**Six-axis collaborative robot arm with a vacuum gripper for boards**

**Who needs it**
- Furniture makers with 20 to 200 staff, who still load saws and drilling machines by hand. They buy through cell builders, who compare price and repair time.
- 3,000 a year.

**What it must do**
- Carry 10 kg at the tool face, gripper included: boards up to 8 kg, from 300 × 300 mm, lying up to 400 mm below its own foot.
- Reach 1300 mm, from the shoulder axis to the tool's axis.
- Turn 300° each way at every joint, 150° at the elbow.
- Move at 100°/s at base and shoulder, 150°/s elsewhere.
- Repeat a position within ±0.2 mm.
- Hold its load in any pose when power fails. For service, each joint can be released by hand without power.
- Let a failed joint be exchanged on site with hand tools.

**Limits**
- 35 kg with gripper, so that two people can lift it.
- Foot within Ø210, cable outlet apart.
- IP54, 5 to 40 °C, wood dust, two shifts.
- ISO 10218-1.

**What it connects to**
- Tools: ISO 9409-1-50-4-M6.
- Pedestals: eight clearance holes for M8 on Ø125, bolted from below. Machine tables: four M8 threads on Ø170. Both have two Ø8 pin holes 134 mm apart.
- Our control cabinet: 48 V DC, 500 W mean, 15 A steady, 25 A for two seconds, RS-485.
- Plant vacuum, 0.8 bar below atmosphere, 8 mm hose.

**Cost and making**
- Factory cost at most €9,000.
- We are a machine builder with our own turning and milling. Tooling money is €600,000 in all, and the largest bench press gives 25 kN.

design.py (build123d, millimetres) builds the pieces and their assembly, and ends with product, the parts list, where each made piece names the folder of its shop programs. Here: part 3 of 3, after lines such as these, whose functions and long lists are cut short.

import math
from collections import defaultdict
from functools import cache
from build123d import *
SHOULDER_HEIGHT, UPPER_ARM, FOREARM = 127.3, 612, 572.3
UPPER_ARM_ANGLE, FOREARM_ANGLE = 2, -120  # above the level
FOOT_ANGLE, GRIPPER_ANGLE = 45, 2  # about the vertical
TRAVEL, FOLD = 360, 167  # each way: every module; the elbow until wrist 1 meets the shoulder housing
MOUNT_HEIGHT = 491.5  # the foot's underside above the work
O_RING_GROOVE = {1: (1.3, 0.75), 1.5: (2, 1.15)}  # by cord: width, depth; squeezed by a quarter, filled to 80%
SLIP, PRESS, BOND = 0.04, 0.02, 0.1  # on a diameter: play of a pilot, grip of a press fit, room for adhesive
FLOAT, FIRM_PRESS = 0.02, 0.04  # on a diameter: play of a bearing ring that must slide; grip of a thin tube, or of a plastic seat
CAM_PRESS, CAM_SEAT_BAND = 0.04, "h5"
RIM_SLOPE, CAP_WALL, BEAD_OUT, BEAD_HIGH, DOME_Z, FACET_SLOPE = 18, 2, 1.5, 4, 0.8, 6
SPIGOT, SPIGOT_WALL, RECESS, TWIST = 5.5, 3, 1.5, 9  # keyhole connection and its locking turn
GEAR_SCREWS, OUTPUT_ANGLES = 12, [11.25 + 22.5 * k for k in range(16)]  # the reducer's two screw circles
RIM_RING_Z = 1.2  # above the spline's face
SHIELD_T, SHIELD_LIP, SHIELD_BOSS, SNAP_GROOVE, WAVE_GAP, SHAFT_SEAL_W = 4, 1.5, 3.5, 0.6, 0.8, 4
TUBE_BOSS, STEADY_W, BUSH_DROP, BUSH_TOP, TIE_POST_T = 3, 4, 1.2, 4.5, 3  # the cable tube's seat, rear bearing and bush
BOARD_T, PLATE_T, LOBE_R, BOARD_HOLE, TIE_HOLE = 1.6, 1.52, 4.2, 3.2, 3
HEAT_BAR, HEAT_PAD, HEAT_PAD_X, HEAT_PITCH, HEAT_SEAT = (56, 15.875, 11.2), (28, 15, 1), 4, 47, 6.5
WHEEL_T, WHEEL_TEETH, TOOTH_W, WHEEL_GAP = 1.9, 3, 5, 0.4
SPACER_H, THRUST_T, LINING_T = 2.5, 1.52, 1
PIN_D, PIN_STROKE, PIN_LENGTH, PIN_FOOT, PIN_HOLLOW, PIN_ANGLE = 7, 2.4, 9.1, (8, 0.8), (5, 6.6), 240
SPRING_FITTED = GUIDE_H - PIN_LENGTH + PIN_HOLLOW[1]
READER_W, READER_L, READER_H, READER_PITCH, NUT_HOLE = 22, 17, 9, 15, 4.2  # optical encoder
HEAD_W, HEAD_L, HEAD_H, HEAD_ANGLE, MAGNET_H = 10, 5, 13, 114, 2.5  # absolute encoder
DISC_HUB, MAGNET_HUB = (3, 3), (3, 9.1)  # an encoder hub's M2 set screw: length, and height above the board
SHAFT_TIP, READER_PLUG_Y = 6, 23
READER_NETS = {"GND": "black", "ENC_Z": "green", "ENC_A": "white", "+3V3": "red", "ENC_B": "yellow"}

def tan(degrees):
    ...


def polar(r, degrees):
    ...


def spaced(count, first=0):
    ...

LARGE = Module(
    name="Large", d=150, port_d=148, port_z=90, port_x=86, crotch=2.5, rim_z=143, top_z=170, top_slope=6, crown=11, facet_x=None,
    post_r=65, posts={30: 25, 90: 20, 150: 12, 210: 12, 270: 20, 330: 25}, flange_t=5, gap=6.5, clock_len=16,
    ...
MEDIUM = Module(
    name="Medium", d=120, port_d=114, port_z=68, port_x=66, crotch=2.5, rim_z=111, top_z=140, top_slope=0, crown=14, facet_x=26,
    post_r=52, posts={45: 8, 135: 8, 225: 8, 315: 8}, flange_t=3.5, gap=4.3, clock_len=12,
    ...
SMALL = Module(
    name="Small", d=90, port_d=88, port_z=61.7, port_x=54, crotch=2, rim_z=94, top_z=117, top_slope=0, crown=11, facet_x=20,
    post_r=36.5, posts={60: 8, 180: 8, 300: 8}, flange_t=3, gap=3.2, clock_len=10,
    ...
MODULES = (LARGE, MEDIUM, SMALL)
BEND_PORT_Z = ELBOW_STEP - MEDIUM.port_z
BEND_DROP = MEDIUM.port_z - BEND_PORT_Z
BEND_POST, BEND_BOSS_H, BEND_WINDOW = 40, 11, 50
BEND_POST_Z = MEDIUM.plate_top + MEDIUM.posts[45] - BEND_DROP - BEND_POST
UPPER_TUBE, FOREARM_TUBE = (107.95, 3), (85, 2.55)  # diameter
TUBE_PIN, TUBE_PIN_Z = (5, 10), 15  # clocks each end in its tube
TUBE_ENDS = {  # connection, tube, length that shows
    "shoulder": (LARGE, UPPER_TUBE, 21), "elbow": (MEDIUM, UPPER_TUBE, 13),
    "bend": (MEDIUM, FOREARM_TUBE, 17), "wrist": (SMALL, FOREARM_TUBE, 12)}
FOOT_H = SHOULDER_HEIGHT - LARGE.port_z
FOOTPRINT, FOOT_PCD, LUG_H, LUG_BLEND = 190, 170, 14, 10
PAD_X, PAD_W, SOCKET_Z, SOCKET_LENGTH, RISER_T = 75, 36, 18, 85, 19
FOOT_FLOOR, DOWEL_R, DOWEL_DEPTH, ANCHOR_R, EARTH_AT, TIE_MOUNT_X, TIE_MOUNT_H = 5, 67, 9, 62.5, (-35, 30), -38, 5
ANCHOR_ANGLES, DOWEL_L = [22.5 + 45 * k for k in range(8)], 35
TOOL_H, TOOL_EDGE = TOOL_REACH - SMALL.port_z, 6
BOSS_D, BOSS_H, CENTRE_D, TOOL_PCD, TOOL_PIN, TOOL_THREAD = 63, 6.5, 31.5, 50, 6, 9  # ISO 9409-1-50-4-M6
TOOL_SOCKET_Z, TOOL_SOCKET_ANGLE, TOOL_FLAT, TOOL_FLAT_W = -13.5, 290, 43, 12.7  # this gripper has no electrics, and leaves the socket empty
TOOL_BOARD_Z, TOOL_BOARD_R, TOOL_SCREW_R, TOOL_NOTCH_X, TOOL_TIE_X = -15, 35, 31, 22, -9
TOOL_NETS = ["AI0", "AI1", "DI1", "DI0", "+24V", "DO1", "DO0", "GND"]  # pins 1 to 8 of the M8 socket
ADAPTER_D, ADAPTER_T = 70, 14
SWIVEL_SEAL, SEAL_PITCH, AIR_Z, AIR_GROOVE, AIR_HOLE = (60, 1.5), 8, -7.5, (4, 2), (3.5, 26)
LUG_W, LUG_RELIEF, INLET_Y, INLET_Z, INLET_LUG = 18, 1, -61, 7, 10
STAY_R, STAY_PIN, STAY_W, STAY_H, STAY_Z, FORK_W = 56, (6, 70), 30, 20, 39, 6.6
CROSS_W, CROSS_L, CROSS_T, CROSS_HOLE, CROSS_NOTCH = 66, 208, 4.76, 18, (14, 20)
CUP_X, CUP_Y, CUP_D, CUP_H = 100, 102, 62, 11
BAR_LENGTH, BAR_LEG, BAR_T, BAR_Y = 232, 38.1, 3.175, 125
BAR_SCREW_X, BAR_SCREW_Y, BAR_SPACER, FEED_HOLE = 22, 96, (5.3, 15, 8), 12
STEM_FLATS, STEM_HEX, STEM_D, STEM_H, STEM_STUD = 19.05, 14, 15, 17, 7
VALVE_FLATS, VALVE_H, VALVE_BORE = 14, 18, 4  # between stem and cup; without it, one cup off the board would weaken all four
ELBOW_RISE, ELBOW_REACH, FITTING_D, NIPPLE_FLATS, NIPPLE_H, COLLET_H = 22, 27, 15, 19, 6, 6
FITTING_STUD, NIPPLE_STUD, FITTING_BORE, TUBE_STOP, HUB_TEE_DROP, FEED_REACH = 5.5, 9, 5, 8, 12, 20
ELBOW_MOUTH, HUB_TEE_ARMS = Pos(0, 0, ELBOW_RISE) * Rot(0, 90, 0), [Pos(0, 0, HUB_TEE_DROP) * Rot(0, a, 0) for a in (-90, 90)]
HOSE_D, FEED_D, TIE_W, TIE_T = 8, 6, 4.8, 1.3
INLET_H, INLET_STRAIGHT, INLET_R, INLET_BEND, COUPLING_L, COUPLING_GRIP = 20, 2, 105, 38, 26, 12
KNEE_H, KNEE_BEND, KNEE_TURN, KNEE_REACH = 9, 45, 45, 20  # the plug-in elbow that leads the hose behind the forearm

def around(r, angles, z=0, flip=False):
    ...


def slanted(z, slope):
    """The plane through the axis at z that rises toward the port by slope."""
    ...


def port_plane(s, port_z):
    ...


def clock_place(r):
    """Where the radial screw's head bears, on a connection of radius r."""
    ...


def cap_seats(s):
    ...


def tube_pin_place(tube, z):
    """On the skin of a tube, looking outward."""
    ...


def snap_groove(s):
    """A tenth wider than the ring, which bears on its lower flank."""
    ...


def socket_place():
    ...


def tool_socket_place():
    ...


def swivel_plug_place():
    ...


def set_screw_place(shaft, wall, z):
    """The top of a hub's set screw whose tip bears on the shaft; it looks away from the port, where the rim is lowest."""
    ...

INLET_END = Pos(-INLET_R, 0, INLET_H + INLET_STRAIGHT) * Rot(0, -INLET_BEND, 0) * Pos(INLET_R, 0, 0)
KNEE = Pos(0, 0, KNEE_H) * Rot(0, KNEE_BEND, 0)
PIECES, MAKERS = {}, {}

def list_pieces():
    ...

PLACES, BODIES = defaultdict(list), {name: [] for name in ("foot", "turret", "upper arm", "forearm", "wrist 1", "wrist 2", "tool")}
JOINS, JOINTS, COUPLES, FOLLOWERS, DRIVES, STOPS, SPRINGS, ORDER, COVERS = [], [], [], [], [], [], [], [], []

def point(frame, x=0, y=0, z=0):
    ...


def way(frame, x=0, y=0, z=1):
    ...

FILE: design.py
def put(piece, body, frame, spots=(Location(),)):
    """Places copies of a piece on a body, and gives their names."""
    first = len(PLACES[piece]) + 1
    PLACES[piece] += [frame * spot for spot in spots]
    names = [f"{piece}-{first + k}" for k in range(len(spots))]
    BODIES.setdefault(body, []).extend(names)
    return names


def join(some, other, how):
    JOINS.extend([name, other[0], how] for name in some)


def step(names, direction, travel):
    return {"put": names, "from": direction, "travel": travel}


def seated(band_copy):
    # A band is threaded over its housing or tube before the connection is made, and stretched into its seat at this step
    return {"put": band_copy, "in_place": "threaded"}


def group(name, steps, direction, travel):
    return [{"group": name, "steps": steps}, step(["@" + name], direction, travel)]


def copies(piece):
    shape = MAKERS[piece]()
    return [place * shape for place in PLACES[piece]]

class Joint:
    """One module in the arm: its housing stands at frame on the body case, its output at out on the body driven."""

    def __init__(j, name, s, frame, out, case, driven, angle, travel=TRAVEL, fed_by=None):
        j.name, j.s, j.frame, j.out, j.case = name, s, frame, out, case
        wires = fed_by or s  # the wire clip suits the bundle that comes in at the port
        j.clip_y = s.tie_hole[1] + wires.clip_y - wires.tie_hole[1]
        n, kit, spin, slide, push, clutch = s.name, s.kit, f"{name} rotor", f"{name} brake", f"{name} brake release", f"{name} slip clutch"
        up, down, back, far = way(frame), way(frame, z=-1), way(frame, -1, 0, 0), s.top_z + 20

        def at(z, spot=Location()):
            return frame * Pos(0, 0, z) * spot

        j.housing, j.stator = put(f"{n} housing", case, frame), put(f"{n} stator", case, frame)
        shaft_seal = put(f"{kit} shaft seal", case, at(s.floor_z - 1, Rot(180, 0, 0)))
        shaft, rotor = put(f"{n} motor shaft", spin, frame), put(f"{n} rotor", spin, frame)
        rear = put(f"{kit} bearing inner", spin, at(s.rear_bearing_z)) + put(f"{kit} bearing outer", case, at(s.rear_bearing_z))
        front = put(f"{kit} bearing inner", spin, at(s.front_bearing_z)) + put(f"{kit} bearing outer", driven, at(s.front_bearing_z))
        cam, flex, spline = put(f"{n} wave generator", spin, frame), put(f"{n} flexspline", case, frame), put(f"{n} circular spline", driven, out)
        gear = cam + flex + spline + put(f"{n} outer roller ring", case, frame) + put(f"{n} inner roller ring", driven, out)
        output_seal = put(f"{n} output seal", case, at(s.nose_z + 0.5))
        j.slide_ring, j.band = (put(f"{n} {piece}", case, at(s.band_z)) for piece in ("slide ring", "band"))
        COVERS.extend([{"put": j.slide_ring, "in_place": "wound"}, seated(j.band)])
        flange, tube = put(f"{n} output flange", driven, out), put(f"{n} cable tube", driven, out)
        guard, (groove_w, groove_depth) = put(f"{kit} wire guard", driven, at(-SPIGOT)), O_RING_GROOVE[s.cord]
        o_rings = [put(f"{n} face O-ring", driven, at(s.hub_z - groove_depth / 2)), put(f"{n} rim O-ring", driven, at(s.hub_z + RIM_RING_Z + groove_w / 2))]
        j.shield = put(f"{n} end shield", case, frame)
        wheel = put(f"{kit} brake wheel", clutch, at(s.wheel_z))
        friction = put(f"{kit} friction lining", spin, at(s.wheel_z), [Pos(0, 0, -LINING_T), Pos(0, 0, WHEEL_T)])
        thrust = put(f"{kit} thrust ring", spin, frame, [Pos(0, 0, s.thrust_z), Pos(0, 0, s.disc_spring_z - THRUST_T)])
        spacer, load = put(f"{kit} clutch spacer", spin, at(s.thrust_z - SPACER_H)), put(f"{n} disc spring", spin, at(s.disc_spring_z))
        clip = put(f"{kit} circlip", spin, at(s.circlip_z))
        pin_spot, coil_spot, holes = Pos(*polar(s.pin_r, PIN_ANGLE)), Pos(*polar(s.coil_r, PIN_ANGLE)), [Pos(*hole) for hole in s.reader_holes]
        j.board = put(f"{n} drive board", case, at(s.board_z))
        coil, core = put("Solenoid", case, at(s.board_top, coil_spot)), put("Solenoid plunger", push, at(s.board_top, coil_spot))
        guide, spring = (put(piece, case, at(s.guide_z, pin_spot)) for piece in ("Brake guide", "Brake spring"))
        pin = put("Brake pin", slide, at(s.pin_z, pin_spot))
        nuts = put("Reader nut", case, at(s.board_z), [hole * Rot(180, 0, 0) for hole in holes])
        head = put(f"{kit} magnetic read head", case, frame, around(s.disc_d / 2 + 0.5, [HEAD_ANGLE], s.board_top))
        disc, j.reader = put(f"{kit} encoder disc", spin, at(s.board_top)), put(f"{kit} optical reader", case, at(s.board_top, Pos(s.reader_holes[0][0], 0)))
        magnet = put(f"{kit} magnet ring", driven, at(s.board_top))
        j.clip = put(f"{wires.kit} wire clip", case, at(s.board_top, Pos(*s.tie_hole)))
        j.plate, j.bush = put(f"{n} plate", case, at(s.plate_z)), put(f"{kit} tube bush", case, at(s.plate_z))
        steady = put(f"{kit} tube bearing inner", driven, at(s.plate_z - BUSH_DROP)) + put(f"{kit} tube bearing outer", case, at(s.plate_z - BUSH_DROP))
        for some, other, how in ((j.stator, j.housing, "glue"), (shaft_seal + output_seal, j.housing, "press"), (rotor, shaft, "glue"),
                                 (rear[:1] + front[:1] + cam, shaft, "press"), (tube, flange, "press"), (guide, j.shield, "press"),
                                 (friction[:1], thrust[:1], "glue"), (friction[1:], thrust[1:], "glue"),
                                 (j.band, j.slide_ring, "press"), (nuts, j.board, "press"), (j.clip, j.board, "snap"), (coil + head, j.board, "solder"),
                                 (j.bush, j.plate, "snap"), (guard, flange, "snap"), (steady[1:], j.bush, "press")):
            join(some, other, how)
        cooling = []
        if s.heat_y:
            bar_spot = at(s.deck_z, Pos(0, s.heat_y))
            bar, pad = put("Heat bar", case, bar_spot), put("Gap pad", case, bar_spot * Pos(HEAT_PAD_X, 0, HEAT_BAR[2]))
            join(pad, bar, "glue")
            cooling = [bar, put("Heat bar screw", case, at(s.deck_z + HEAT_SEAT), [Pos(*hole) for hole in s.heat_holes]), pad]

        # Each bearing is pressed by its tight ring alone; the shaft's bare rear end stands on the press while cam and front bearing go on.
        # The plate finds its place on the cable tube before the cap's standoffs are tightened.
        j.steps = [
            {"put": j.housing}, step(shaft_seal, down, far), step(j.stator, up, far),
            *group(spin, [{"put": shaft}, step(rotor, up, far),
                          *group(f"{name} shield", [{"put": j.shield}, step(spring, up, 20), step(pin, up, 20), step(guide, up, 20), step(rear, down, 20),
                                                    step(put(f"{kit} snap ring", case, at(snap_groove(s)[0])), down, 20)], up, far)], up, far),
            step(put(f"{kit} shield screw", case, frame, around(s.post_r, s.shield_angles, s.deck_z)), up, far),
            step(gear, down, far), step(put(f"{n} gear screw", case, frame, around(s.gear_pcd / 2, s.rib_angles, s.roller_z, flip=True)), down, far),
            step(front, down, 30), step(output_seal, down, 30),
            *group(f"{name} output", [{"put": flange}, step(put(f"{kit} preload washer", driven, at(s.front_bearing_z - WAVE_GAP)), up, 30),
                                      step(tube, up, 30), step(guard, down, 10), *(step(some, up, far) for some in o_rings)], down, far),
            step(put(f"{n} output screw", driven, out, around(s.out_pcd / 2, OUTPUT_ANGLES, -RECESS, flip=True)), down, 60),
            *(step([copy], up, 80) for copy in (*spacer, thrust[0], friction[0], *wheel, friction[1], thrust[1], *load, *clip)),
            *(step(some, up, 80) for some in cooling), step(put("Board standoff", case, frame, around(s.post_r, s.posts, s.deck_z)), up, 80),
            *group(f"{name} board", [{"put": j.board}, step(nuts, down, 10), step(coil + core, up, 20), step(head, up, 20), step(j.clip, up, 20)], up, 80),
            step(disc, up, 60), step(put("Disc set screw", spin, at(s.board_top, set_screw_place(s.flats - SLIP, *DISC_HUB))), back, 15),
            step(magnet, up, 60), step(put("Magnet set screw", driven, at(s.board_top, set_screw_place(s.tube_end_d - FLOAT, *MAGNET_HUB))), back, 15),
            {"put": j.reader, "path": [way(frame, -5, 0, 0), way(frame, z=60)]}, step(put("Reader screw", case, at(s.board_top + READER_H), holes), up, 60),
            step(put("Plate standoff", case, frame, around(s.post_r, s.posts, s.board_top)), up, 60),
            *group(f"{name} plate", [{"put": j.plate}, step(j.bush, up, 10), step(steady, down, 10)], up, 60),
            step([put(f"Cap standoff {length} mm", case, frame, around(s.post_r, [a], s.plate_top))[0] for a, length in s.posts.items()], up, 60)]

        links = list(BODIES)
        on, moves = sorted((case, driven), key=links.index)
        JOINTS.append({"name": name, "type": "hinge", "on": on, "moves": moves, "at": point(frame), "axis": up, "range": [-travel - angle, travel - angle]})
        JOINTS.append({"name": spin, "type": "hinge", "on": case, "moves": spin, "at": point(frame, z=s.stack_z), "axis": up})
        for body, place in ((push, at(s.board_top, coil_spot)), (slide, at(s.deck_z, pin_spot))):
            JOINTS.append({"name": body, "type": "slide", "on": case, "moves": body, "at": point(place), "axis": up, "range": [0, PIN_STROKE]})
        FOLLOWERS.append({"joint": slide, "between": pin + core, "toward": 1})
        JOINTS.append({"name": clutch, "type": "hinge", "on": spin, "moves": clutch, "at": point(frame, z=s.wheel_z), "axis": up, "holds_by": friction[:1] + wheel})
        COUPLES.append({"follows": spin, "drive": name, "ratio": 101 if on == case else -101, "between": cam + (spline if on == case else flex), "unit": True})
        DRIVES.append({"joint": name, "by": j.stator + rotor, "rated": s.torque, "peak": s.peak, "speed": s.speed, "brake": True})
        DRIVES.append({"joint": push, "by": coil + core, "rated": 1.6, "peak": 2.5, "speed": 200})
        STOPS.extend([*({"joint": push, "at": end, "between": core + coil} for end in (0, PIN_STROKE)), {"joint": slide, "at": PIN_STROKE, "between": pin + guide}])
        SPRINGS.append({"copy": spring[0], "from": [case, point(at(s.guide_z, pin_spot))], "to": [slide, point(at(s.guide_z + SPRING_FITTED, pin_spot))]})


def connect(name, steps, s, frame, threaded, threads_come):
    """Adds a group by a keyhole connection: its screws stand in the threaded side, the two are pushed together and twisted,
    the screws are tightened through the groove, and the radial screw goes in."""
    screws = step(put(f"{s.name} ring screw", threaded, frame, around(s.ring_pcd / 2, s.ring_angles, s.flange_t)), way(frame), 25)
    sign = -1 if threads_come else 1
    ORDER.extend([] if threads_come else [screws])
    ORDER.extend(group(name, steps + [screws] * threads_come, way(frame, z=sign), 30))
    ORDER[-1]["turn"] = {"at": point(frame), "axis": way(frame), "angle": -sign * TWIST}
    ORDER.append(step(put(f"{s.name} clocking screw", threaded, frame * clock_place(s.port_r)), way(frame, 1, 0, 0), 22))


def arm_tube(piece, body, ends):
    """The steps that bond a tube's two ends in. Their pins go in while the adhesive is wet, and set the two joint axes parallel."""
    first = next(iter(ends))
    tube = put(piece, body, ends[first] * Pos(0, 0, TUBE_ENDS[first][2]))
    steps = [{"put": tube}]
    for end, frame in ends.items():
        s, size, shown = TUBE_ENDS[end]
        flange = put(f"{end.capitalize()} tube end", body, frame)
        cover = put("Tube band" if s is MEDIUM else f"{s.name} band", body, frame * Pos(0, 0, s.band_z))
        spot = frame * tube_pin_place(size, shown + TUBE_PIN_Z)
        pin = put("Tube pin", body, spot * Pos(0, 0, -TUBE_PIN[1]))
        join(flange, tube, "glue")
        join(pin, flange, "press")
        join(cover, flange, "press")  # like all the bands, it grips by its own stretch
        steps += [step(flange, way(frame, z=-1), 50), step(pin, way(spot), 15)]
        COVERS.append(seated(cover))
    return steps


def close(s, frame, body, casting):
    """Gasket, cap and cap screws."""
    rim, lid = Location(slanted(s.rim_z, tan(RIM_SLOPE))), put(f"{s.name} cap", body, frame)
    join(lid, casting, "press")
    ORDER.extend([step(put(f"{s.name} gasket", body, frame * rim), way(frame), 50), step(lid, way(frame), 50),
                  step(put("Cap screw", body, frame * Pos(0, 0, CAP_WALL), cap_seats(s)), way(frame), 25)])


def port(frame, s, port_z=None):
    return frame * Location(port_plane(s, port_z or s.port_z))


def behind_port(frame, s):
    """The frame of the module whose port lies at frame."""
    return frame * Location(port_plane(s, s.port_z)).inverse()


ELBOW_ANGLE = UPPER_ARM_ANGLE - FOREARM_ANGLE
FOOT = Pos(0, 0, MOUNT_HEIGHT) * Rot(0, 0, FOOT_ANGLE)
FOOT_TOP = FOOT * Pos(0, 0, FOOT_H)
BASE = FOOT_TOP * Rot(0, 0, 90 - FOOT_ANGLE)
BASE_PORT = port(BASE, LARGE)
SHOULDER = BASE_PORT * Rot(0, 0, 90 - UPPER_ARM_ANGLE)
SHOULDER_PORT = port(SHOULDER, LARGE)
ELBOW_PORT = SHOULDER_PORT * Pos(0, 0, UPPER_ARM - LARGE.port_x - MEDIUM.port_x) * Rot(180, 0, 0)
ELBOW = behind_port(ELBOW_PORT, MEDIUM)
ELBOW_OUT = ELBOW * Rot(0, 0, ELBOW_ANGLE)
BEND = ELBOW_OUT * Rot(0, 180, 0)
BEND_PORT = port(BEND, MEDIUM, BEND_PORT_Z)
WRIST_1_PORT = BEND_PORT * Pos(0, 0, FOREARM - MEDIUM.port_x - SMALL.port_x) * Rot(180, 0, 0)
WRIST_1 = behind_port(WRIST_1_PORT, SMALL)
WRIST_2_PORT = WRIST_1 * Rot(0, 0, -FOREARM_ANGLE)
WRIST_2 = behind_port(WRIST_2_PORT, SMALL)
WRIST_3_PORT = WRIST_2 * Rot(0, 0, 90)
WRIST_3 = behind_port(WRIST_3_PORT, SMALL)
GRIPPER = WRIST_3 * Rot(0, 0, 180 + GRIPPER_ANGLE) * Pos(0, 0, -TOOL_H)
TOOL = GRIPPER * Rot(0, 0, TOOL_SOCKET_ANGLE) * Pos(0, 0, TOOL_H)
DECK = GRIPPER * Pos(0, 0, -ADAPTER_T)  # the top of the cross plate
BARS = DECK * Pos(0, 0, BAR_SPACER[2] + BAR_T)  # the top of the bars' level legs
SWIVEL = GRIPPER * Rot(0, 0, -GRIPPER_ANGLE)
INLET = SWIVEL * Pos(0, INLET_Y, INLET_Z)
HOSE_ELBOW = INLET * INLET_END * Pos(0, 0, COUPLING_L) * Rot(0, 0, KNEE_TURN)
HUB_TEE = DECK * Rot(0, 0, 90) * Rot(180, 0, 0)
BAR_TEES = [Pos(0, row * CUP_Y, ELBOW_RISE) for row in (-1, 1)]
CUPS = [Pos(side * CUP_X, row * CUP_Y) * Rot(0, 0, 90 + side * 90) for row in (-1, 1) for side in (-1, 1)]
SOCKET = FOOT * socket_place()
TIES = [SHOULDER_PORT * Pos(0, 0, 268) * Rot(0, 0, 90), BEND_PORT * Pos(0, 0, 62) * Rot(0, 0, -100), BEND_PORT * Pos(0, 0, 252) * Rot(0, 0, -125)]


def build_arm():
    up, down = [0, 0, 1], [0, 0, -1]
    riser, foot = put("Riser", "foot", FOOT * Pos(0, 0, -RISER_T)), put("Foot", "foot", FOOT)
    pins, socket = put("Foot pin", "foot", FOOT, around(DOWEL_R, (90, 270), -(DOWEL_L + RISER_T) / 2)), put("Base socket", "foot", SOCKET)
    plug = put("Arm plug", "foot", SOCKET * Pos(0, 0, SOCKET_LENGTH))
    mount = put("Tie mount", "foot", FOOT * Pos(TIE_MOUNT_X, 0, FOOT_FLOOR))
    join(mount, foot, "glue")
    join(pins, riser, "press")
    join(plug, socket, "press")  # plugged in and latched
    ORDER.extend([{"put": riser}, step(pins, up, 40), step(foot, up, 20),
                  step(put("Foot bolt", "foot", FOOT, around(FOOT_PCD / 2, spaced(4, 45), LUG_H)), up, 60),
                  step(socket, way(SOCKET), 30), step(plug, way(SOCKET), 30), step(mount, up, 50),
                  step(put("Earth screw", "foot", FOOT * Pos(*EARTH_AT, FOOT_FLOOR + 0.8)), up, 50)])
    base = Joint("base", LARGE, BASE, FOOT_TOP, "turret", "foot", 90 - FOOT_ANGLE)
    connect("base module", base.steps, LARGE, FOOT_TOP, "foot", False)
    shoulder = Joint("shoulder", LARGE, SHOULDER, BASE_PORT, "upper arm", "turret", -UPPER_ARM_ANGLE)
    connect("shoulder module", shoulder.steps, LARGE, BASE_PORT, "turret", False)
    connect("upper tube", arm_tube("Upper tube", "upper arm", {"shoulder": SHOULDER_PORT, "elbow": ELBOW_PORT}), LARGE, SHOULDER_PORT, "upper arm", False)
    elbow = Joint("elbow", MEDIUM, ELBOW, ELBOW_OUT, "upper arm", "forearm", ELBOW_ANGLE, FOLD)
    connect("elbow module", elbow.steps, MEDIUM, ELBOW_PORT, "upper arm", True)
    bend = [{"put": put("Elbow bend", "forearm", BEND)},
            step(put(f"Cap standoff {BEND_POST} mm", "forearm", BEND, around(MEDIUM.post_r, MEDIUM.posts, BEND_POST_Z)), way(BEND), 60)]
    connect("bend", bend, MEDIUM, ELBOW_OUT, "forearm", True)
    connect("forearm tube", arm_tube("Forearm tube", "forearm", {"bend": BEND_PORT, "wrist": WRIST_1_PORT}), MEDIUM, BEND_PORT, "forearm", False)
    wrists = [Joint("wrist 1", SMALL, WRIST_1, WRIST_2_PORT, "forearm", "wrist 1", 30, fed_by=MEDIUM),
              Joint("wrist 2", SMALL, WRIST_2, WRIST_3_PORT, "wrist 1", "wrist 2", -90),
              Joint("wrist 3", SMALL, WRIST_3, TOOL, "wrist 2", "tool", 0)]
    for wrist in wrists:
        connect(f"{wrist.name} module", wrist.steps, SMALL, port(wrist.frame, SMALL), wrist.case, True)
    tool = [{"put": put("Tool flange", "tool", TOOL)}, step(put("Tool board", "tool", TOOL * Pos(0, 0, TOOL_BOARD_Z)), up, 30),
            step(put("Tool board screw", "tool", TOOL, around(TOOL_SCREW_R, spaced(3, 60), TOOL_BOARD_Z + BOARD_T)), up, 30),
            step(put("Tool socket", "tool", TOOL * tool_socket_place()), way(TOOL, 1, 0, 0), 20)]
    connect("tool flange", tool, SMALL, TOOL, "tool", True)
    joints = [base, shoulder, elbow, *wrists]
    for j in joints:
        close(j.s, j.frame, j.case, j.housing)
    close(MEDIUM, BEND * Pos(0, 0, -BEND_DROP), "forearm", bend[0]["put"])
    ORDER.extend(COVERS)
    return joints


def cup_line(name, tee_spot, cups):
    """A bar's tee, tubes and elbows are pushed together, and dropped into its holes as one."""
    tee_copy = put("Bar tee", "tool", BARS * tee_spot)
    steps = [{"put": tee_copy}]
    for cup in cups:
        mouth = BARS * cup * ELBOW_MOUTH
        tube, collet = put("Cup tube", "tool", mouth * Pos(0, 0, TUBE_STOP)), put("Cup elbow collet", "tool", mouth)
        elbow = put("Cup elbow", "tool", BARS * cup) + put("Cup elbow nipple", "tool", BARS * cup) + collet
        join(tee_copy + collet, tube, "press")  # gripped by the collets' teeth
        steps += [step(tube, way(mouth, z=-1), 25), step(elbow, way(mouth, z=-1), 25)]
    return group(name, steps, [0, 0, 1], 50)


def build_gripper():
    up, down = [0, 0, 1], [0, 0, -1]
    bolts = [Pos(x, y) for x in (BAR_SCREW_X, -BAR_SCREW_X) for y in (BAR_SCREW_Y, -BAR_SCREW_Y)]
    adapter, pin = put("Adapter", "tool", TOOL * Pos(0, 0, -TOOL_H)), put("Tool pin", "tool", TOOL * Pos(TOOL_PCD / 2, 0, -TOOL_H - ADAPTER_T - 4))
    seals = put("Swivel O-ring", "tool", GRIPPER, [Pos(0, 0, AIR_Z + side * SEAL_PITCH / 2) for side in (1, -1)])
    block = put("Stay block", "wrist 2", SWIVEL * Pos(0, 0, STAY_Z))
    stay = put("Stay pin", "wrist 2", SWIVEL * Pos(0, STAY_R, STAY_Z + STAY_H - STAY_PIN[1]))
    fitting, tube, coupler = (put(piece, "wrist 2", place) for piece, place in (("Inlet fitting", INLET * Rot(0, 0, 90)), ("Inlet tube", INLET),
                                                                               ("Hose coupling", INLET * INLET_END)))
    knee = put("Hose elbow", "wrist 2", HOSE_ELBOW)
    join(pin, adapter, "press")
    join(stay, block, "press")
    join(block, ["Small housing-3"], "glue")  # structural acrylic, so that the sealed barrel isn't drilled; the drag asks 0.4 MPa of it
    join(fitting + coupler, tube, "press")  # gripped by the fittings' collets
    join(knee, coupler, "press")  # gripped by the coupling's collet
    stems, valves = (put(piece, "tool", BARS * Pos(0, 0, z), CUPS) for piece, z in (("Cup stem", -BAR_T), ("Cup valve", -BAR_T - STEM_H)))
    for valve, stem in zip(valves, stems):
        join([valve], [stem], "glue")  # locking thread sealant, so that a worn cup comes off without its valve
    swivel = [{"put": put("Swivel ring", "wrist 2", SWIVEL)},
              step(put("Port plug", "wrist 2", SWIVEL * swivel_plug_place()), way(SWIVEL, 0, -1, 0), 10), step(fitting, up, 20)]
    frame = [
        {"put": put("Cross plate", "tool", DECK * Pos(0, 0, -CROSS_T))},
        step(put("Bar screw", "tool", DECK * Pos(0, 0, -CROSS_T), [bolt * Rot(180, 0, 0) for bolt in bolts]), down, 30),
        step(put("Bar spacer", "tool", DECK, bolts), up, 30),
        step(put("Gripper bar", "tool", BARS, [Rot(0, 0, a) * Pos(0, -BAR_Y, -BAR_T) for a in (0, 180)]), up, 30),
        step(put("Bar nut", "tool", BARS, bolts), up, 40),
        *cup_line("near cups", BAR_TEES[0], CUPS[:2]), *cup_line("far cups", BAR_TEES[1], CUPS[2:]),
        step(stems, down, 20),
        step(valves, down, 20),
        step(put("Suction cup", "tool", BARS * Pos(0, 0, -BAR_T - STEM_H - VALVE_H), CUPS), down, 20)]
    hub = [{"put": adapter}, step(pin, up, 30), *(step([seal], down, 30) for seal in seals), *group("swivel", swivel, down, 60)]
    ORDER.extend([*group("adapter", hub, down, 15), *group("stay", [{"put": block}, step(stay, down, 25)], way(SWIVEL, 0, 1, 0), 20),
                  *group("gripper", frame, down, 100),
                  step(put("Tool screw", "tool", TOOL, around(TOOL_PCD / 2, spaced(4, 45), -TOOL_H - ADAPTER_T - CROSS_T, flip=True)), down, 30),
                  step(put("Hub tee", "tool", HUB_TEE), down, 20), step(tube, up, 20),
                  *(step(copy, way(INLET * INLET_END), COUPLING_GRIP + 2) for copy in (coupler, knee))])
    for place, piece, body, carrier in zip(TIES, ("Upper arm tie", "Forearm tie", "Forearm tie"), ("upper arm", "forearm", "forearm"),
                                           ("Upper tube-1", "Forearm tube-1", "Forearm tube-1")):
        tie = put(piece, body, place)
        join(tie, [carrier], "tie")
        ORDER.append({"put": tie, "in_place": "tied"})


# ================================================================ wiring and air
# Rails:  48 V from the control cabinet, 15 A without end and 25 A for two seconds: arm cable, base socket, J1 to J2 of each drive
#         board in turn, tool board. Raising the full load at top speed takes 15 A for under a second; the mean of 500 W is to be tested.
#         The cabinet's emergency stop slows the arm, then cuts this rail, and all six brake pins rise. Earth ends on a screw in the foot.
#         12 V, 0.3 A (gate drivers) and 3.3 V, 0.15 A (controller, encoders, bus) are made from it on each board.
#         0, 12 or 24 V, 0.6 A, for the tool is made on the tool board and leaves by the tool leads; it starts at 0.
# Fuses:  15 A slow in the cabinet, 4 A where a wrist board hands the rail on to thinner wire, 1 A before each board's converters.
# Motors: each from the bridge on its own board, by its leads to J5. Wound for top speed at 48 V, they give 0.25 Nm/A (base,
#         shoulder) and 0.17 Nm/A: the arm's 330, 150 and 56 Nm take 16, 11 and 4 A, peak torque 20, 15 and 5 A. The elbow's board
#         holds the mean to its plug's 10 A; the loaded arm asks 8.
# Brakes and magnetic read heads are soldered to J6 and J8 of their board; a solenoid gets 48 V for 0.1 s, then a fifth of the duty.
# Optical readers: each by its five leads to J7.
# Bus:    RS-485, from J3 to J4 of each board in turn, ended by 120 ohms on the tool board. It is a twisted pair on the tails, and
#         a star quad with the 48 V pair along both arms. Where it lies loose, the metal cable tube screens it from the motor.
# Each harness is made and tested with its plugs on: those at one end are slim enough for the cable tube.
# Through the five joints that make whole turns the four wires lie singly and loose, so that each twists about itself. They are
# fine-stranded, in thin PTFE, and bend only over acetal. A turn twists them by 1620 (base, shoulder), 2400 (wrists 1, 2) and 2630
# degrees a metre (wrist 3); AWG16, 22 and 24 of this kind bear 1710, 2990 and 3440.
LINK_WIRE = "PTFE flex"
LINKS = (("AWG16", 15, 222, True), ("AWG16", 15, 222, True), ("AWG16", 8, 570, False), ("AWG16", 4, 738, False), ("AWG22", 3, 150, True),
         ("AWG22", 2, 150, True), ("AWG24", 0.6, 137, True))  # wire, amps, free length and whether it lies loose, from the foot out
TAILS = {("Large", True): (65, 53), ("Large", False): (64, 55), ("Medium", True): (63, 55), ("Medium", False): (45, 49),
         ("Small", True): (48, 44), ("Small", False): (44, 40)}  # to the power and bus plugs, from the bush (True) or the clip
MOTOR_WIRE = {"Large": ("AWG14", 85), "Medium": ("AWG16", 75), "Small": ("AWG22", 65)}
TOOL_COLOURS = "white brown green yellow grey pink blue red".split()
CABLE_WAY = [[-108, -190, 494], [-86, -320, 492], [-52, -440, 484], [-30, -487, 430], [-15, -488, 340], [5, -488, 210], [12, -488, 30]]
# The hose comes from the pump in a hanging bight, which pays out as it winds round the base and the shoulder.
HOSE_WAY = [[-170, -630, 30], [-150, -600, -330], [-100, -440, -480], [-110, -260, -280],
            [-170, -130, 100], [-165, -80, 440], [-128, -92, 520], [-95, -100, 535], [-30, -105, 555],
            [46, -80, 596], [148, 20, 638], [221, 95, 668], [286, 150, 688]]
ELBOW_LOOP = [[445, 172, 699], [552, 150, 717], [627, 125, 713], [674, 95, 668], [664, 70, 598]]
# Two turns of slack hang behind the forearm. They pay out as the hose winds round wrists 1 and 2; wrist 3 turns in the feed-through.
COIL, COIL_R, COIL_PITCH, COIL_TURNS = BEND_PORT * Pos(-133, -42, 359) * Rot(0, 0, 6) * Rot(90, 0, 0), 75, 24, 2
WRIST_LOOP = [*(point(COIL, *polar(COIL_R, a), -COIL_PITCH * a / 360) for a in range(45, 360 * COIL_TURNS, 45)),
              point(HOSE_ELBOW * KNEE, z=3 * KNEE_REACH)]


def power_pins(s, ref):
    """Plus and minus; an XT30 has plus on pin 2."""
    return (2, 1) if s is LARGE and ref == "J1" else (1, 2)


def plug(board, ref):
    return {"board": board, "ref": ref, "keyed": "by the side of the board that its wires reach"}


def hold(by, frame, z=0, x=0, y=0):
    return {"by": by, "at": point(frame, x, y, z), "along": way(frame)}


def module_side(j, side, through_axis):
    """Where a link's wires meet a board: plugs, hold, the runs between them, and the way on out of the module."""
    s = j.s
    ends = {f"{side} {line}": plug(j.board[0], ref) for line, ref in zip(("power", "bus"), ("J2", "J4") if side == "from" else ("J1", "J3"))}
    if through_axis:
        start, hand = ((s.bundle_d - s.neck_d) / 2, 0), 1
        grip = {"tie": j.bush[0], "at": point(j.frame, *start, s.tie_z), "along": way(j.frame)}
        leaves = [point(j.frame, z=z) for z in (s.shield_z, s.hub_z)] + [point(BEND, 12, 0, 40), point(BEND_PORT)] * (s is MEDIUM)
    else:
        start, hand = (s.way_x, j.clip_y), -1
        grip = hold(j.clip[0], j.frame, s.board_top + 1.5, *start)
        leaves = [point(j.frame, s.r - 2, 0, s.shield_z - 3), point(j.frame, s.port_x, 0, s.port_z)]
    runs = []
    for line, rise, length in zip(("power", "bus"), (s.arch_z - s.plate_z,) * 2 if through_axis else (10 + 8 * (s is LARGE), 2), TAILS[s.name, through_axis]):
        x, y = s.plugs[line]
        arch = point(j.frame, (start[0] + x) / 2, (start[1] + hand * y) / 2, s.plate_z + rise)
        runs.append({"via": [side, length, arch, f"{side} {line}"]})
    pins = [f"{side} power.{pin}" for pin in power_pins(s, ends[f"{side} power"]["ref"])] + [f"{side} bus.{pin}" for pin in (1, 2)]
    return ends, {side: grip}, runs, leaves, pins


def foot_side():
    ends = {"socket": {"on": "Base socket-1", "by": "solder", "at": point(SOCKET, z=-14), "out": way(SOCKET, z=-1), "row": way(SOCKET, 1, 0, 0), "pitch": 3.2}}
    grip = {"tie": "Tie mount-1", "at": point(FOOT, TIE_MOUNT_X, 0, FOOT_FLOOR + TIE_MOUNT_H + LARGE.bundle_d / 2), "along": way(FOOT, 1, 0, 0)}
    return ends, {"from": grip}, [{"via": ["socket", 24, "from"]}], [], [f"socket.{pin}" for pin in range(1, 5)]


def tool_side():
    height = TOOL_BOARD_Z + BOARD_T + 2
    grip = {"tie": "Tool board-1", "at": point(TOOL, TOOL_TIE_X, 0, height), "along": way(TOOL, 1, 0, 0)}
    return {"tool": plug("Tool board-1", "J1")}, {"to": grip}, [{"via": ["to", 7.6, "tool"]}], [], [f"tool.{pin}" for pin in range(1, 5)]


def link_harness(name, laid, closed, size, amps, length, loose, first, second):
    """Is laid from the inner side, and threaded and plugged once the next module is on."""
    (ends, holds, runs, leaves, pins), (ends_2, holds_2, runs_2, enters, pins_2) = first, second
    rail = "ONWARD>+48V" if name.startswith(("Wrist", "Tool")) else "+48V"  # a wrist board hands it on through a fuse
    cores = ((rail, f"{size} {LINK_WIRE} red", amps), ("GND", f"{size} {LINK_WIRE} black", amps),
             ("BUS_A", f"AWG26 {LINK_WIRE} white", 0.05), ("BUS_B", f"AWG26 {LINK_WIRE} black", 0.05))
    span = {"via": ["from", length, *leaves, *enters[::-1], "to"]}
    for item in (ends | holds if "tool" in ends_2 else ends_2 | holds_2).values():
        item["after"] = closed
    return {"name": name, "after": laid, "ends": ends | ends_2, "holds": holds | holds_2,
            "runs": [run if run is span and loose else {**run, "cover": "twisted"} for run in (*runs, span, *runs_2)],
            "wires": [[net, one, other, wire, load] for (net, wire, load), one, other in zip(cores, pins, pins_2)]}


def motor_harness(j):
    s, y, (size, length) = j.s, j.s.notch_w / 4, MOTOR_WIRE[j.s.name]
    winding = {"on": j.stator[0], "by": "lead", "at": point(j.frame, s.stator_d / 2 - 4.5, 2, s.lead_z), "out": way(j.frame), "row": way(j.frame, 0, 1, 0)}
    rising = point(j.frame, s.notch_x + 3.5, y, s.board_z)
    arch = point(j.frame, (s.notch_x + s.plugs["motor"][0]) / 2 + 3, 0, s.plate_z + 9 + 12 * (s is LARGE))
    return {"name": f"{j.name.capitalize()} motor leads", "after": j.stator[0],
            "ends": {"winding": winding, "drive": {**plug(j.board[0], "J5"), "after": f"@{j.name} module"}},
            "runs": [{"via": ["winding", length, rising, arch, "drive"]}],
            "wires": [[net, f"winding.{k}", f"drive.{k}", f"{size} PTFE {colour}", s.amps]
                      for k, net, colour in zip((1, 2, 3), "UVW", ("blue", "green", "yellow"))]}


def reader_harness(j):
    s, x = j.s, j.s.reader_holes[0][0] - 1
    side = {"on": j.reader[0], "by": "lead", "at": point(j.frame, x, READER_W / 2, s.board_top + READER_H - 1.5), "out": way(j.frame, 0, 1, 0),
            "row": way(j.frame, 1, 0, 0), "pitch": 1}
    return {"name": f"{j.name.capitalize()} reader leads", "after": j.reader[0], "ends": {"reader": side, "drive": plug(j.board[0], "J7")},
            "runs": [{"via": ["reader", 18, point(j.frame, x, READER_PLUG_Y - 4, s.board_top + 11), "drive"]}],
            "wires": [[net, f"reader.{k}", f"drive.{k}", f"AWG30 PTFE {colour}", 0.05] for k, (net, colour) in enumerate(READER_NETS.items(), 1)]}


def fitting(copy, frame, z):
    return {"on": copy, "by": "fitting", "at": point(frame, z=z), "out": way(frame)}


def hoses():
    on_tube = [tube[0] / 2 + HOSE_D / 2 for tube in (UPPER_TUBE, FOREARM_TUBE, FOREARM_TUBE)]
    holds = {f"tie {k + 1}": {**hold(tie, TIES[k], x=on_tube[k]), "after": tie} for k, tie in enumerate(("Upper arm tie-1", "Forearm tie-1", "Forearm tie-2"))}
    yield {"name": "Vacuum hose", "after": "Hose elbow-1", "holds": holds,
           "ends": {"pump": {"by": "open", "at": HOSE_WAY[0], "out": [0, 0, -1]}, "gripper": fitting("Hose elbow-1", HOSE_ELBOW * KNEE, KNEE_REACH)},
           "runs": [{"via": ["pump", 2300, *HOSE_WAY[1:], "tie 1", 590, *ELBOW_LOOP, "tie 2", 192, "tie 3", 1135, *WRIST_LOOP, "gripper"]}],
           "cables": [{"kind": "black PU hose", "d": HOSE_D, "from": "pump", "to": "gripper"}]}
    for k, (arm, spot) in enumerate(zip(HUB_TEE_ARMS, BAR_TEES), 1):
        row = math.copysign(1, spot.position.Y)
        yield {"name": f"Feed hose {k}", "after": "Hub tee-1",
               "ends": {"hub": fitting("Hub tee-1", HUB_TEE * arm, FEED_REACH), "bar": fitting(f"Bar tee-{k}", BARS * spot * Rot(180, 0, 0), FEED_REACH)},
               "runs": [{"via": ["hub", 101, *(point(DECK, 0, row * y, z) for y, z in ((72, -HUB_TEE_DROP), (94, -5))), "bar"]}],
               "cables": [{"kind": "black PU hose", "d": FEED_D, "from": "hub", "to": "bar"}]}


def wiring(joints):
    names = [f"{link.capitalize()} wires" for link in list(BODIES)[:7]]
    starts = [foot_side(), *(module_side(j, "from", j.s is not LARGE) for j in joints)]
    finishes = [*(module_side(j, "to", j.s is LARGE) for j in joints), tool_side()]
    steps = [*(f"@{j.name} module" for j in joints), "@tool flange"]
    inner_end = TOOL * tool_socket_place() * Pos(0, 0, -7)
    return [
        *(link_harness(name, laid, closed, *wire, a, b)
          for name, laid, closed, wire, a, b in zip(names, ["Tie mount-1", *steps[:5], "Tool socket-1"], steps, LINKS, starts, finishes)),
        *map(motor_harness, joints), *map(reader_harness, joints),
        {"name": "Earth wire", "after": "Earth screw-1",
         "ends": {"socket": {"on": "Base socket-1", "by": "solder", "at": point(SOCKET, 0, -6, -14), "out": way(SOCKET, z=-1)},
                  "foot": {"on": "Earth screw-1", "by": "ring M4", "at": point(FOOT, *EARTH_AT, FOOT_FLOOR), "out": way(FOOT, 0, -1, 0), "row": way(FOOT)}},
         "runs": [{"via": ["socket", 37, "foot"]}], "wires": [["PE", "socket.1", "foot.1", "AWG16 green-yellow"]]},
        {"name": "Tool leads", "after": "Tool socket-1",
         "ends": {"socket": {"on": "Tool socket-1", "by": "lead", "at": point(inner_end), "out": way(inner_end, z=-1), "row": way(inner_end, 1, 0, 0), "pitch": 0.8},
                  "board": {**plug("Tool board-1", "J2"), "fitted_in_place": True}},
         "runs": [{"via": ["socket", 22, "board"]}],
         "wires": [[net, f"socket.{k}", f"board.{k}", f"AWG28 PTFE {colour}", 0.6 if net in ("+24V", "GND") else 0.1]
                   for k, (net, colour) in enumerate(zip(TOOL_NETS, TOOL_COLOURS), 1)]},
        {"name": "Arm cable", "after": "Arm plug-1",
         "ends": {"arm": {"on": "Arm plug-1", "by": "mould", "at": point(SOCKET, 13, -12, SOCKET_LENGTH + 20), "out": way(SOCKET, 1, 0, 0.6)},
                  "cabinet": {"by": "open", "at": CABLE_WAY[-1], "out": [0, 0, 1]}},
         "runs": [{"via": ["arm", 770, *CABLE_WAY[:-1], "cabinet"]}],
         "cables": [{"kind": "white screened robot cable with a twisted bus pair", "d": 10, "from": "cabinet", "to": "arm",
                     "cores": [["+48V", "1", "1", "red 3.3 mm2", 15], ["GND", "2", "2", "black 3.3 mm2", 15], ["BUS_A", "3", "3", "white 0.25 mm2", 0.05],
                               ["BUS_B", "4", "4", "blue 0.25 mm2", 0.05], ["PE", "5", "5", "green-yellow 3.3 mm2", 0]]}]},
        *hoses()]


if __name__ == "__main__":
    list_pieces()
    joints = build_arm()
    build_gripper()
    assembly = Compound(children=[
        *copies("Riser"),  # Riser
        *copies("Foot"),  # Foot
        *copies("Foot pin"),  # Foot pin
        *copies("Base socket"),  # Base socket
        *copies("Arm plug"),  # Arm plug
        *copies("Tie mount"),  # Tie mount
        *copies("Foot bolt"),  # Foot bolt
        *copies("Earth screw"),  # Earth screw
        *copies("Large housing"),  # Large housing
        *copies("Large stator"),  # Large stator
        *copies("Arm shaft seal"),  # Arm shaft seal
        *copies("Large motor shaft"),  # Large motor shaft
        *copies("Large rotor"),  # Large rotor
        *copies("Arm bearing inner"),  # Arm bearing inner
        *copies("Arm bearing outer"),  # Arm bearing outer
        *copies("Large wave generator"),  # Large wave generator
        *copies("Large flexspline"),  # Large flexspline
        *copies("Large circular spline"),  # Large circular spline
        *copies("Large outer roller ring"),  # Large outer roller ring
        *copies("Large inner roller ring"),  # Large inner roller ring

        *copies("Large output seal"),  # Large output seal
        *copies("Large slide ring"),  # Large slide ring
        *copies("Large band"),  # Large band
        *copies("Large output flange"),  # Large output flange
        *copies("Large face O-ring"),  # Large face O-ring
        *copies("Large rim O-ring"),  # Large rim O-ring
        *copies("Large cable tube"),  # Large cable tube
        *copies("Large end shield"),  # Large end shield
        *copies("Arm brake wheel"),  # Arm brake wheel
        *copies("Arm friction lining"),  # Arm friction lining
        *copies("Arm clutch spacer"),  # Arm clutch spacer
        *copies("Large disc spring"),  # Large disc spring
        *copies("Arm snap ring"),  # Arm snap ring
        *copies("Arm thrust ring"),  # Arm thrust ring
        *copies("Arm circlip"),  # Arm circlip
        *copies("Large drive board"),  # Large drive board
        *copies("Solenoid"),  # Solenoid
        *copies("Brake pin"),  # Brake pin
        *copies("Brake guide"),  # Brake guide
        *copies("Brake spring"),  # Brake spring
        *copies("Solenoid plunger"),  # Solenoid plunger
        *copies("Reader nut"),  # Reader nut
        *copies("Arm magnetic read head"),  # Arm magnetic read head
        *copies("Arm encoder disc"),  # Arm encoder disc
        *copies("Arm optical reader"),  # Arm optical reader
        *copies("Arm magnet ring"),  # Arm magnet ring
        *copies("Arm wire clip"),  # Arm wire clip
        *copies("Large plate"),  # Large plate
        *copies("Arm tube bush"),  # Arm tube bush
        *copies("Arm wire guard"),  # Arm wire guard
        *copies("Arm tube bearing inner"),  # Arm tube bearing inner
        *copies("Arm tube bearing outer"),  # Arm tube bearing outer
        *copies("Heat bar"),  # Heat bar
        *copies("Heat bar screw"),  # Heat bar screw
        *copies("Gap pad"),  # Gap pad
        *copies("Arm preload washer"),  # Arm preload washer
        *copies("Arm shield screw"),  # Arm shield screw
        *copies("Large gear screw"),  # Large gear screw
        *copies("Large output screw"),  # Large output screw
        *copies("Board standoff"),  # Board standoff
        *copies("Disc set screw"),  # Disc set screw
        *copies("Magnet set screw"),  # Magnet set screw
        *copies("Reader screw"),  # Reader screw
        *copies("Plate standoff"),  # Plate standoff
        *copies("Cap standoff 25 mm"),  # Cap standoff 25 mm
        *copies("Cap standoff 20 mm"),  # Cap standoff 20 mm
        *copies("Cap standoff 12 mm"),  # Cap standoff 12 mm
        *copies("Large ring screw"),  # Large ring screw
        *copies("Large clocking screw"),  # Large clocking screw
        *copies("Upper tube"),  # Upper tube
        *copies("Shoulder tube end"),  # Shoulder tube end
        *copies("Elbow tube end"),  # Elbow tube end
        *copies("Tube band"),  # Tube band
        *copies("Tube pin"),  # Tube pin
        *copies("Medium housing"),  # Medium housing
        *copies("Medium stator"),  # Medium stator
        *copies("Medium motor shaft"),  # Medium motor shaft
        *copies("Medium rotor"),  # Medium rotor
        *copies("Medium wave generator"),  # Medium wave generator
        *copies("Medium flexspline"),  # Medium flexspline
        *copies("Medium circular spline"),  # Medium circular spline
        *copies("Medium outer roller ring"),  # Medium outer roller ring
        *copies("Medium inner roller ring"),  # Medium inner roller ring
        *copies("Medium output seal"),  # Medium output seal
        *copies("Medium slide ring"),  # Medium slide ring
        *copies("Medium band"),  # Medium band
        *copies("Medium output flange"),  # Medium output flange
        *copies("Medium face O-ring"),  # Medium face O-ring
        *copies("Medium rim O-ring"),  # Medium rim O-ring
        *copies("Medium cable tube"),  # Medium cable tube
        *copies("Medium end shield"),  # Medium end shield
        *copies("Medium disc spring"),  # Medium disc spring
        *copies("Medium drive board"),  # Medium drive board
        *copies("Medium plate"),  # Medium plate
        *copies("Medium gear screw"),  # Medium gear screw
        *copies("Medium output screw"),  # Medium output screw
        *copies("Cap standoff 8 mm"),  # Cap standoff 8 mm
        *copies("Medium ring screw"),  # Medium ring screw
        *copies("Medium clocking screw"),  # Medium clocking screw
        *copies("Elbow bend"),  # Elbow bend
        *copies("Cap standoff 40 mm"),  # Cap standoff 40 mm
        *copies("Forearm tube"),  # Forearm tube
        *copies("Bend tube end"),  # Bend tube end
        *copies("Wrist tube end"),  # Wrist tube end
        *copies("Small band"),  # Small band
        *copies("Small housing"),  # Small housing
        *copies("Small stator"),  # Small stator
        *copies("Wrist shaft seal"),  # Wrist shaft seal
        *copies("Small motor shaft"),  # Small motor shaft
        *copies("Small rotor"),  # Small rotor
        *copies("Wrist bearing inner"),  # Wrist bearing inner
        *copies("Wrist bearing outer"),  # Wrist bearing outer
        *copies("Small wave generator"),  # Small wave generator
        *copies("Small flexspline"),  # Small flexspline
        *copies("Small circular spline"),  # Small circular spline
        *copies("Small outer roller ring"),  # Small outer roller ring
        *copies("Small inner roller ring"),  # Small inner roller ring
        *copies("Small output seal"),  # Small output seal
        *copies("Small slide ring"),  # Small slide ring
        *copies("Small output flange"),  # Small output flange
        *copies("Small face O-ring"),  # Small face O-ring
        *copies("Small rim O-ring"),  # Small rim O-ring
        *copies("Small cable tube"),  # Small cable tube
        *copies("Small end shield"),  # Small end shield
        *copies("Wrist brake wheel"),  # Wrist brake wheel
        *copies("Wrist friction lining"),  # Wrist friction lining
        *copies("Wrist clutch spacer"),  # Wrist clutch spacer
        *copies("Small disc spring"),  # Small disc spring
        *copies("Wrist snap ring"),  # Wrist snap ring
        *copies("Wrist thrust ring"),  # Wrist thrust ring
        *copies("Wrist circlip"),  # Wrist circlip
        *copies("Small drive board"),  # Small drive board
        *copies("Wrist encoder disc"),  # Wrist encoder disc
        *copies("Wrist magnet ring"),  # Wrist magnet ring
        *copies("Wrist optical reader"),  # Wrist optical reader
        *copies("Wrist magnetic read head"),  # Wrist magnetic read head
        *copies("Wrist wire clip"),  # Wrist wire clip
        *copies("Small plate"),  # Small plate
        *copies("Wrist tube bush"),  # Wrist tube bush
        *copies("Wrist wire guard"),  # Wrist wire guard
        *copies("Wrist tube bearing inner"),  # Wrist tube bearing inner
        *copies("Wrist tube bearing outer"),  # Wrist tube bearing outer
        *copies("Wrist preload washer"),  # Wrist preload washer
        *copies("Wrist shield screw"),  # Wrist shield screw
        *copies("Small gear screw"),  # Small gear screw
        *copies("Small output screw"),  # Small output screw
        *copies("Small ring screw"),  # Small ring screw
        *copies("Small clocking screw"),  # Small clocking screw
        *copies("Tool flange"),  # Tool flange
        *copies("Tool board"),  # Tool board
        *copies("Tool board screw"),  # Tool board screw
        *copies("Tool socket"),  # Tool socket
        *copies("Large gasket"),  # Large gasket
        *copies("Large cap"),  # Large cap
        *copies("Cap screw"),  # Cap screw
        *copies("Medium gasket"),  # Medium gasket
        *copies("Medium cap"),  # Medium cap
        *copies("Small gasket"),  # Small gasket
        *copies("Small cap"),  # Small cap
        *copies("Adapter"),  # Adapter
        *copies("Tool pin"),  # Tool pin
        *copies("Inlet fitting"),  # Inlet fitting
        *copies("Inlet tube"),  # Inlet tube
        *copies("Hose coupling"),  # Hose coupling
        *copies("Hose elbow"),  # Hose elbow
        *copies("Cross plate"),  # Cross plate
        *copies("Gripper bar"),  # Gripper bar
        *copies("Bar screw"),  # Bar screw
        *copies("Bar nut"),  # Bar nut
        *copies("Bar spacer"),  # Bar spacer
        *copies("Swivel ring"),  # Swivel ring
        *copies("Swivel O-ring"),  # Swivel O-ring
        *copies("Port plug"),  # Port plug
        *copies("Stay block"),  # Stay block
        *copies("Stay pin"),  # Stay pin
        *copies("Hub tee"),  # Hub tee
        *copies("Bar tee"),  # Bar tee
        *copies("Cup tube"),  # Cup tube
        *copies("Cup elbow"),  # Cup elbow
        *copies("Cup elbow nipple"),  # Cup elbow nipple
        *copies("Cup elbow collet"),  # Cup elbow collet
        *copies("Cup stem"),  # Cup stem
        *copies("Cup valve"),  # Cup valve
        *copies("Suction cup"),  # Suction cup
        *copies("Tool screw"),  # Tool screw
        *copies("Upper arm tie"),  # Upper arm tie
        *copies("Forearm tie"),  # Forearm tie
    ])

    product = {
        "name": "Six-axis collaborative robot arm with vacuum gripper",
        "yearly": 3000,
        "pieces": PIECES, "bodies": BODIES, "joins": JOINS, "joints": JOINTS, "couples": COUPLES, "drives": DRIVES,
        "followers": FOLLOWERS, "stops": STOPS, "springs": SPRINGS, "order": ORDER,
        "tools": [{"on": "Tool flange-1", "at": point(GRIPPER), "payload_kg": 10}],
        "harnesses": wiring(joints),
        "tolerances": {f"{s.name} motor shaft": {"features": [{"at": [(s.seat_d + CAM_PRESS) / 2, 0, s.hub_z + s.spline_w / 2], "size": CAM_SEAT_BAND}]}
                       for s in MODULES},
        "show": [
            {"move": {"shoulder": -32, "elbow": 8, "wrist 1": -24}, "seconds": 1},
            {"move": {"base": -50, "shoulder": -72, "elbow": 25, "wrist 1": -47, "wrist 3": -180}, "seconds": 1.6},
            {"move": {"base": -20, "shoulder": -22, "elbow": -143, "wrist 1": -75, "wrist 2": -35, "wrist 3": -90}, "seconds": 1.8},
            {"move": {"base": 0, "shoulder": -32, "elbow": 8, "wrist 1": -24, "wrist 2": 0, "wrist 3": 0}, "seconds": 1.6},
            {"move": {"shoulder": 0, "elbow": 0, "wrist 1": 0}, "seconds": 1}],
        "stands": False, "mounted": ["Riser-1"],
        "spec": {"grams": 30900, "volts": 48, "watts": 500, "ip": 54,  # 28.9 kg of arm; riser and gripper estimated at 2 kg
                 "mates": [["Tool flange-1", "PCD 50"], ["Foot-1", "PCD 170"], ["Riser-1", "PCD 125"]],
                 "flows": [{"of": "air", "bar": -0.8, "in": point(BARS * cup, z=-BAR_T - STEM_H - VALVE_H), "out": point(HOSE_ELBOW * KNEE, z=TUBE_STOP), "bore": 2}
                           for cup in CUPS]},
    }
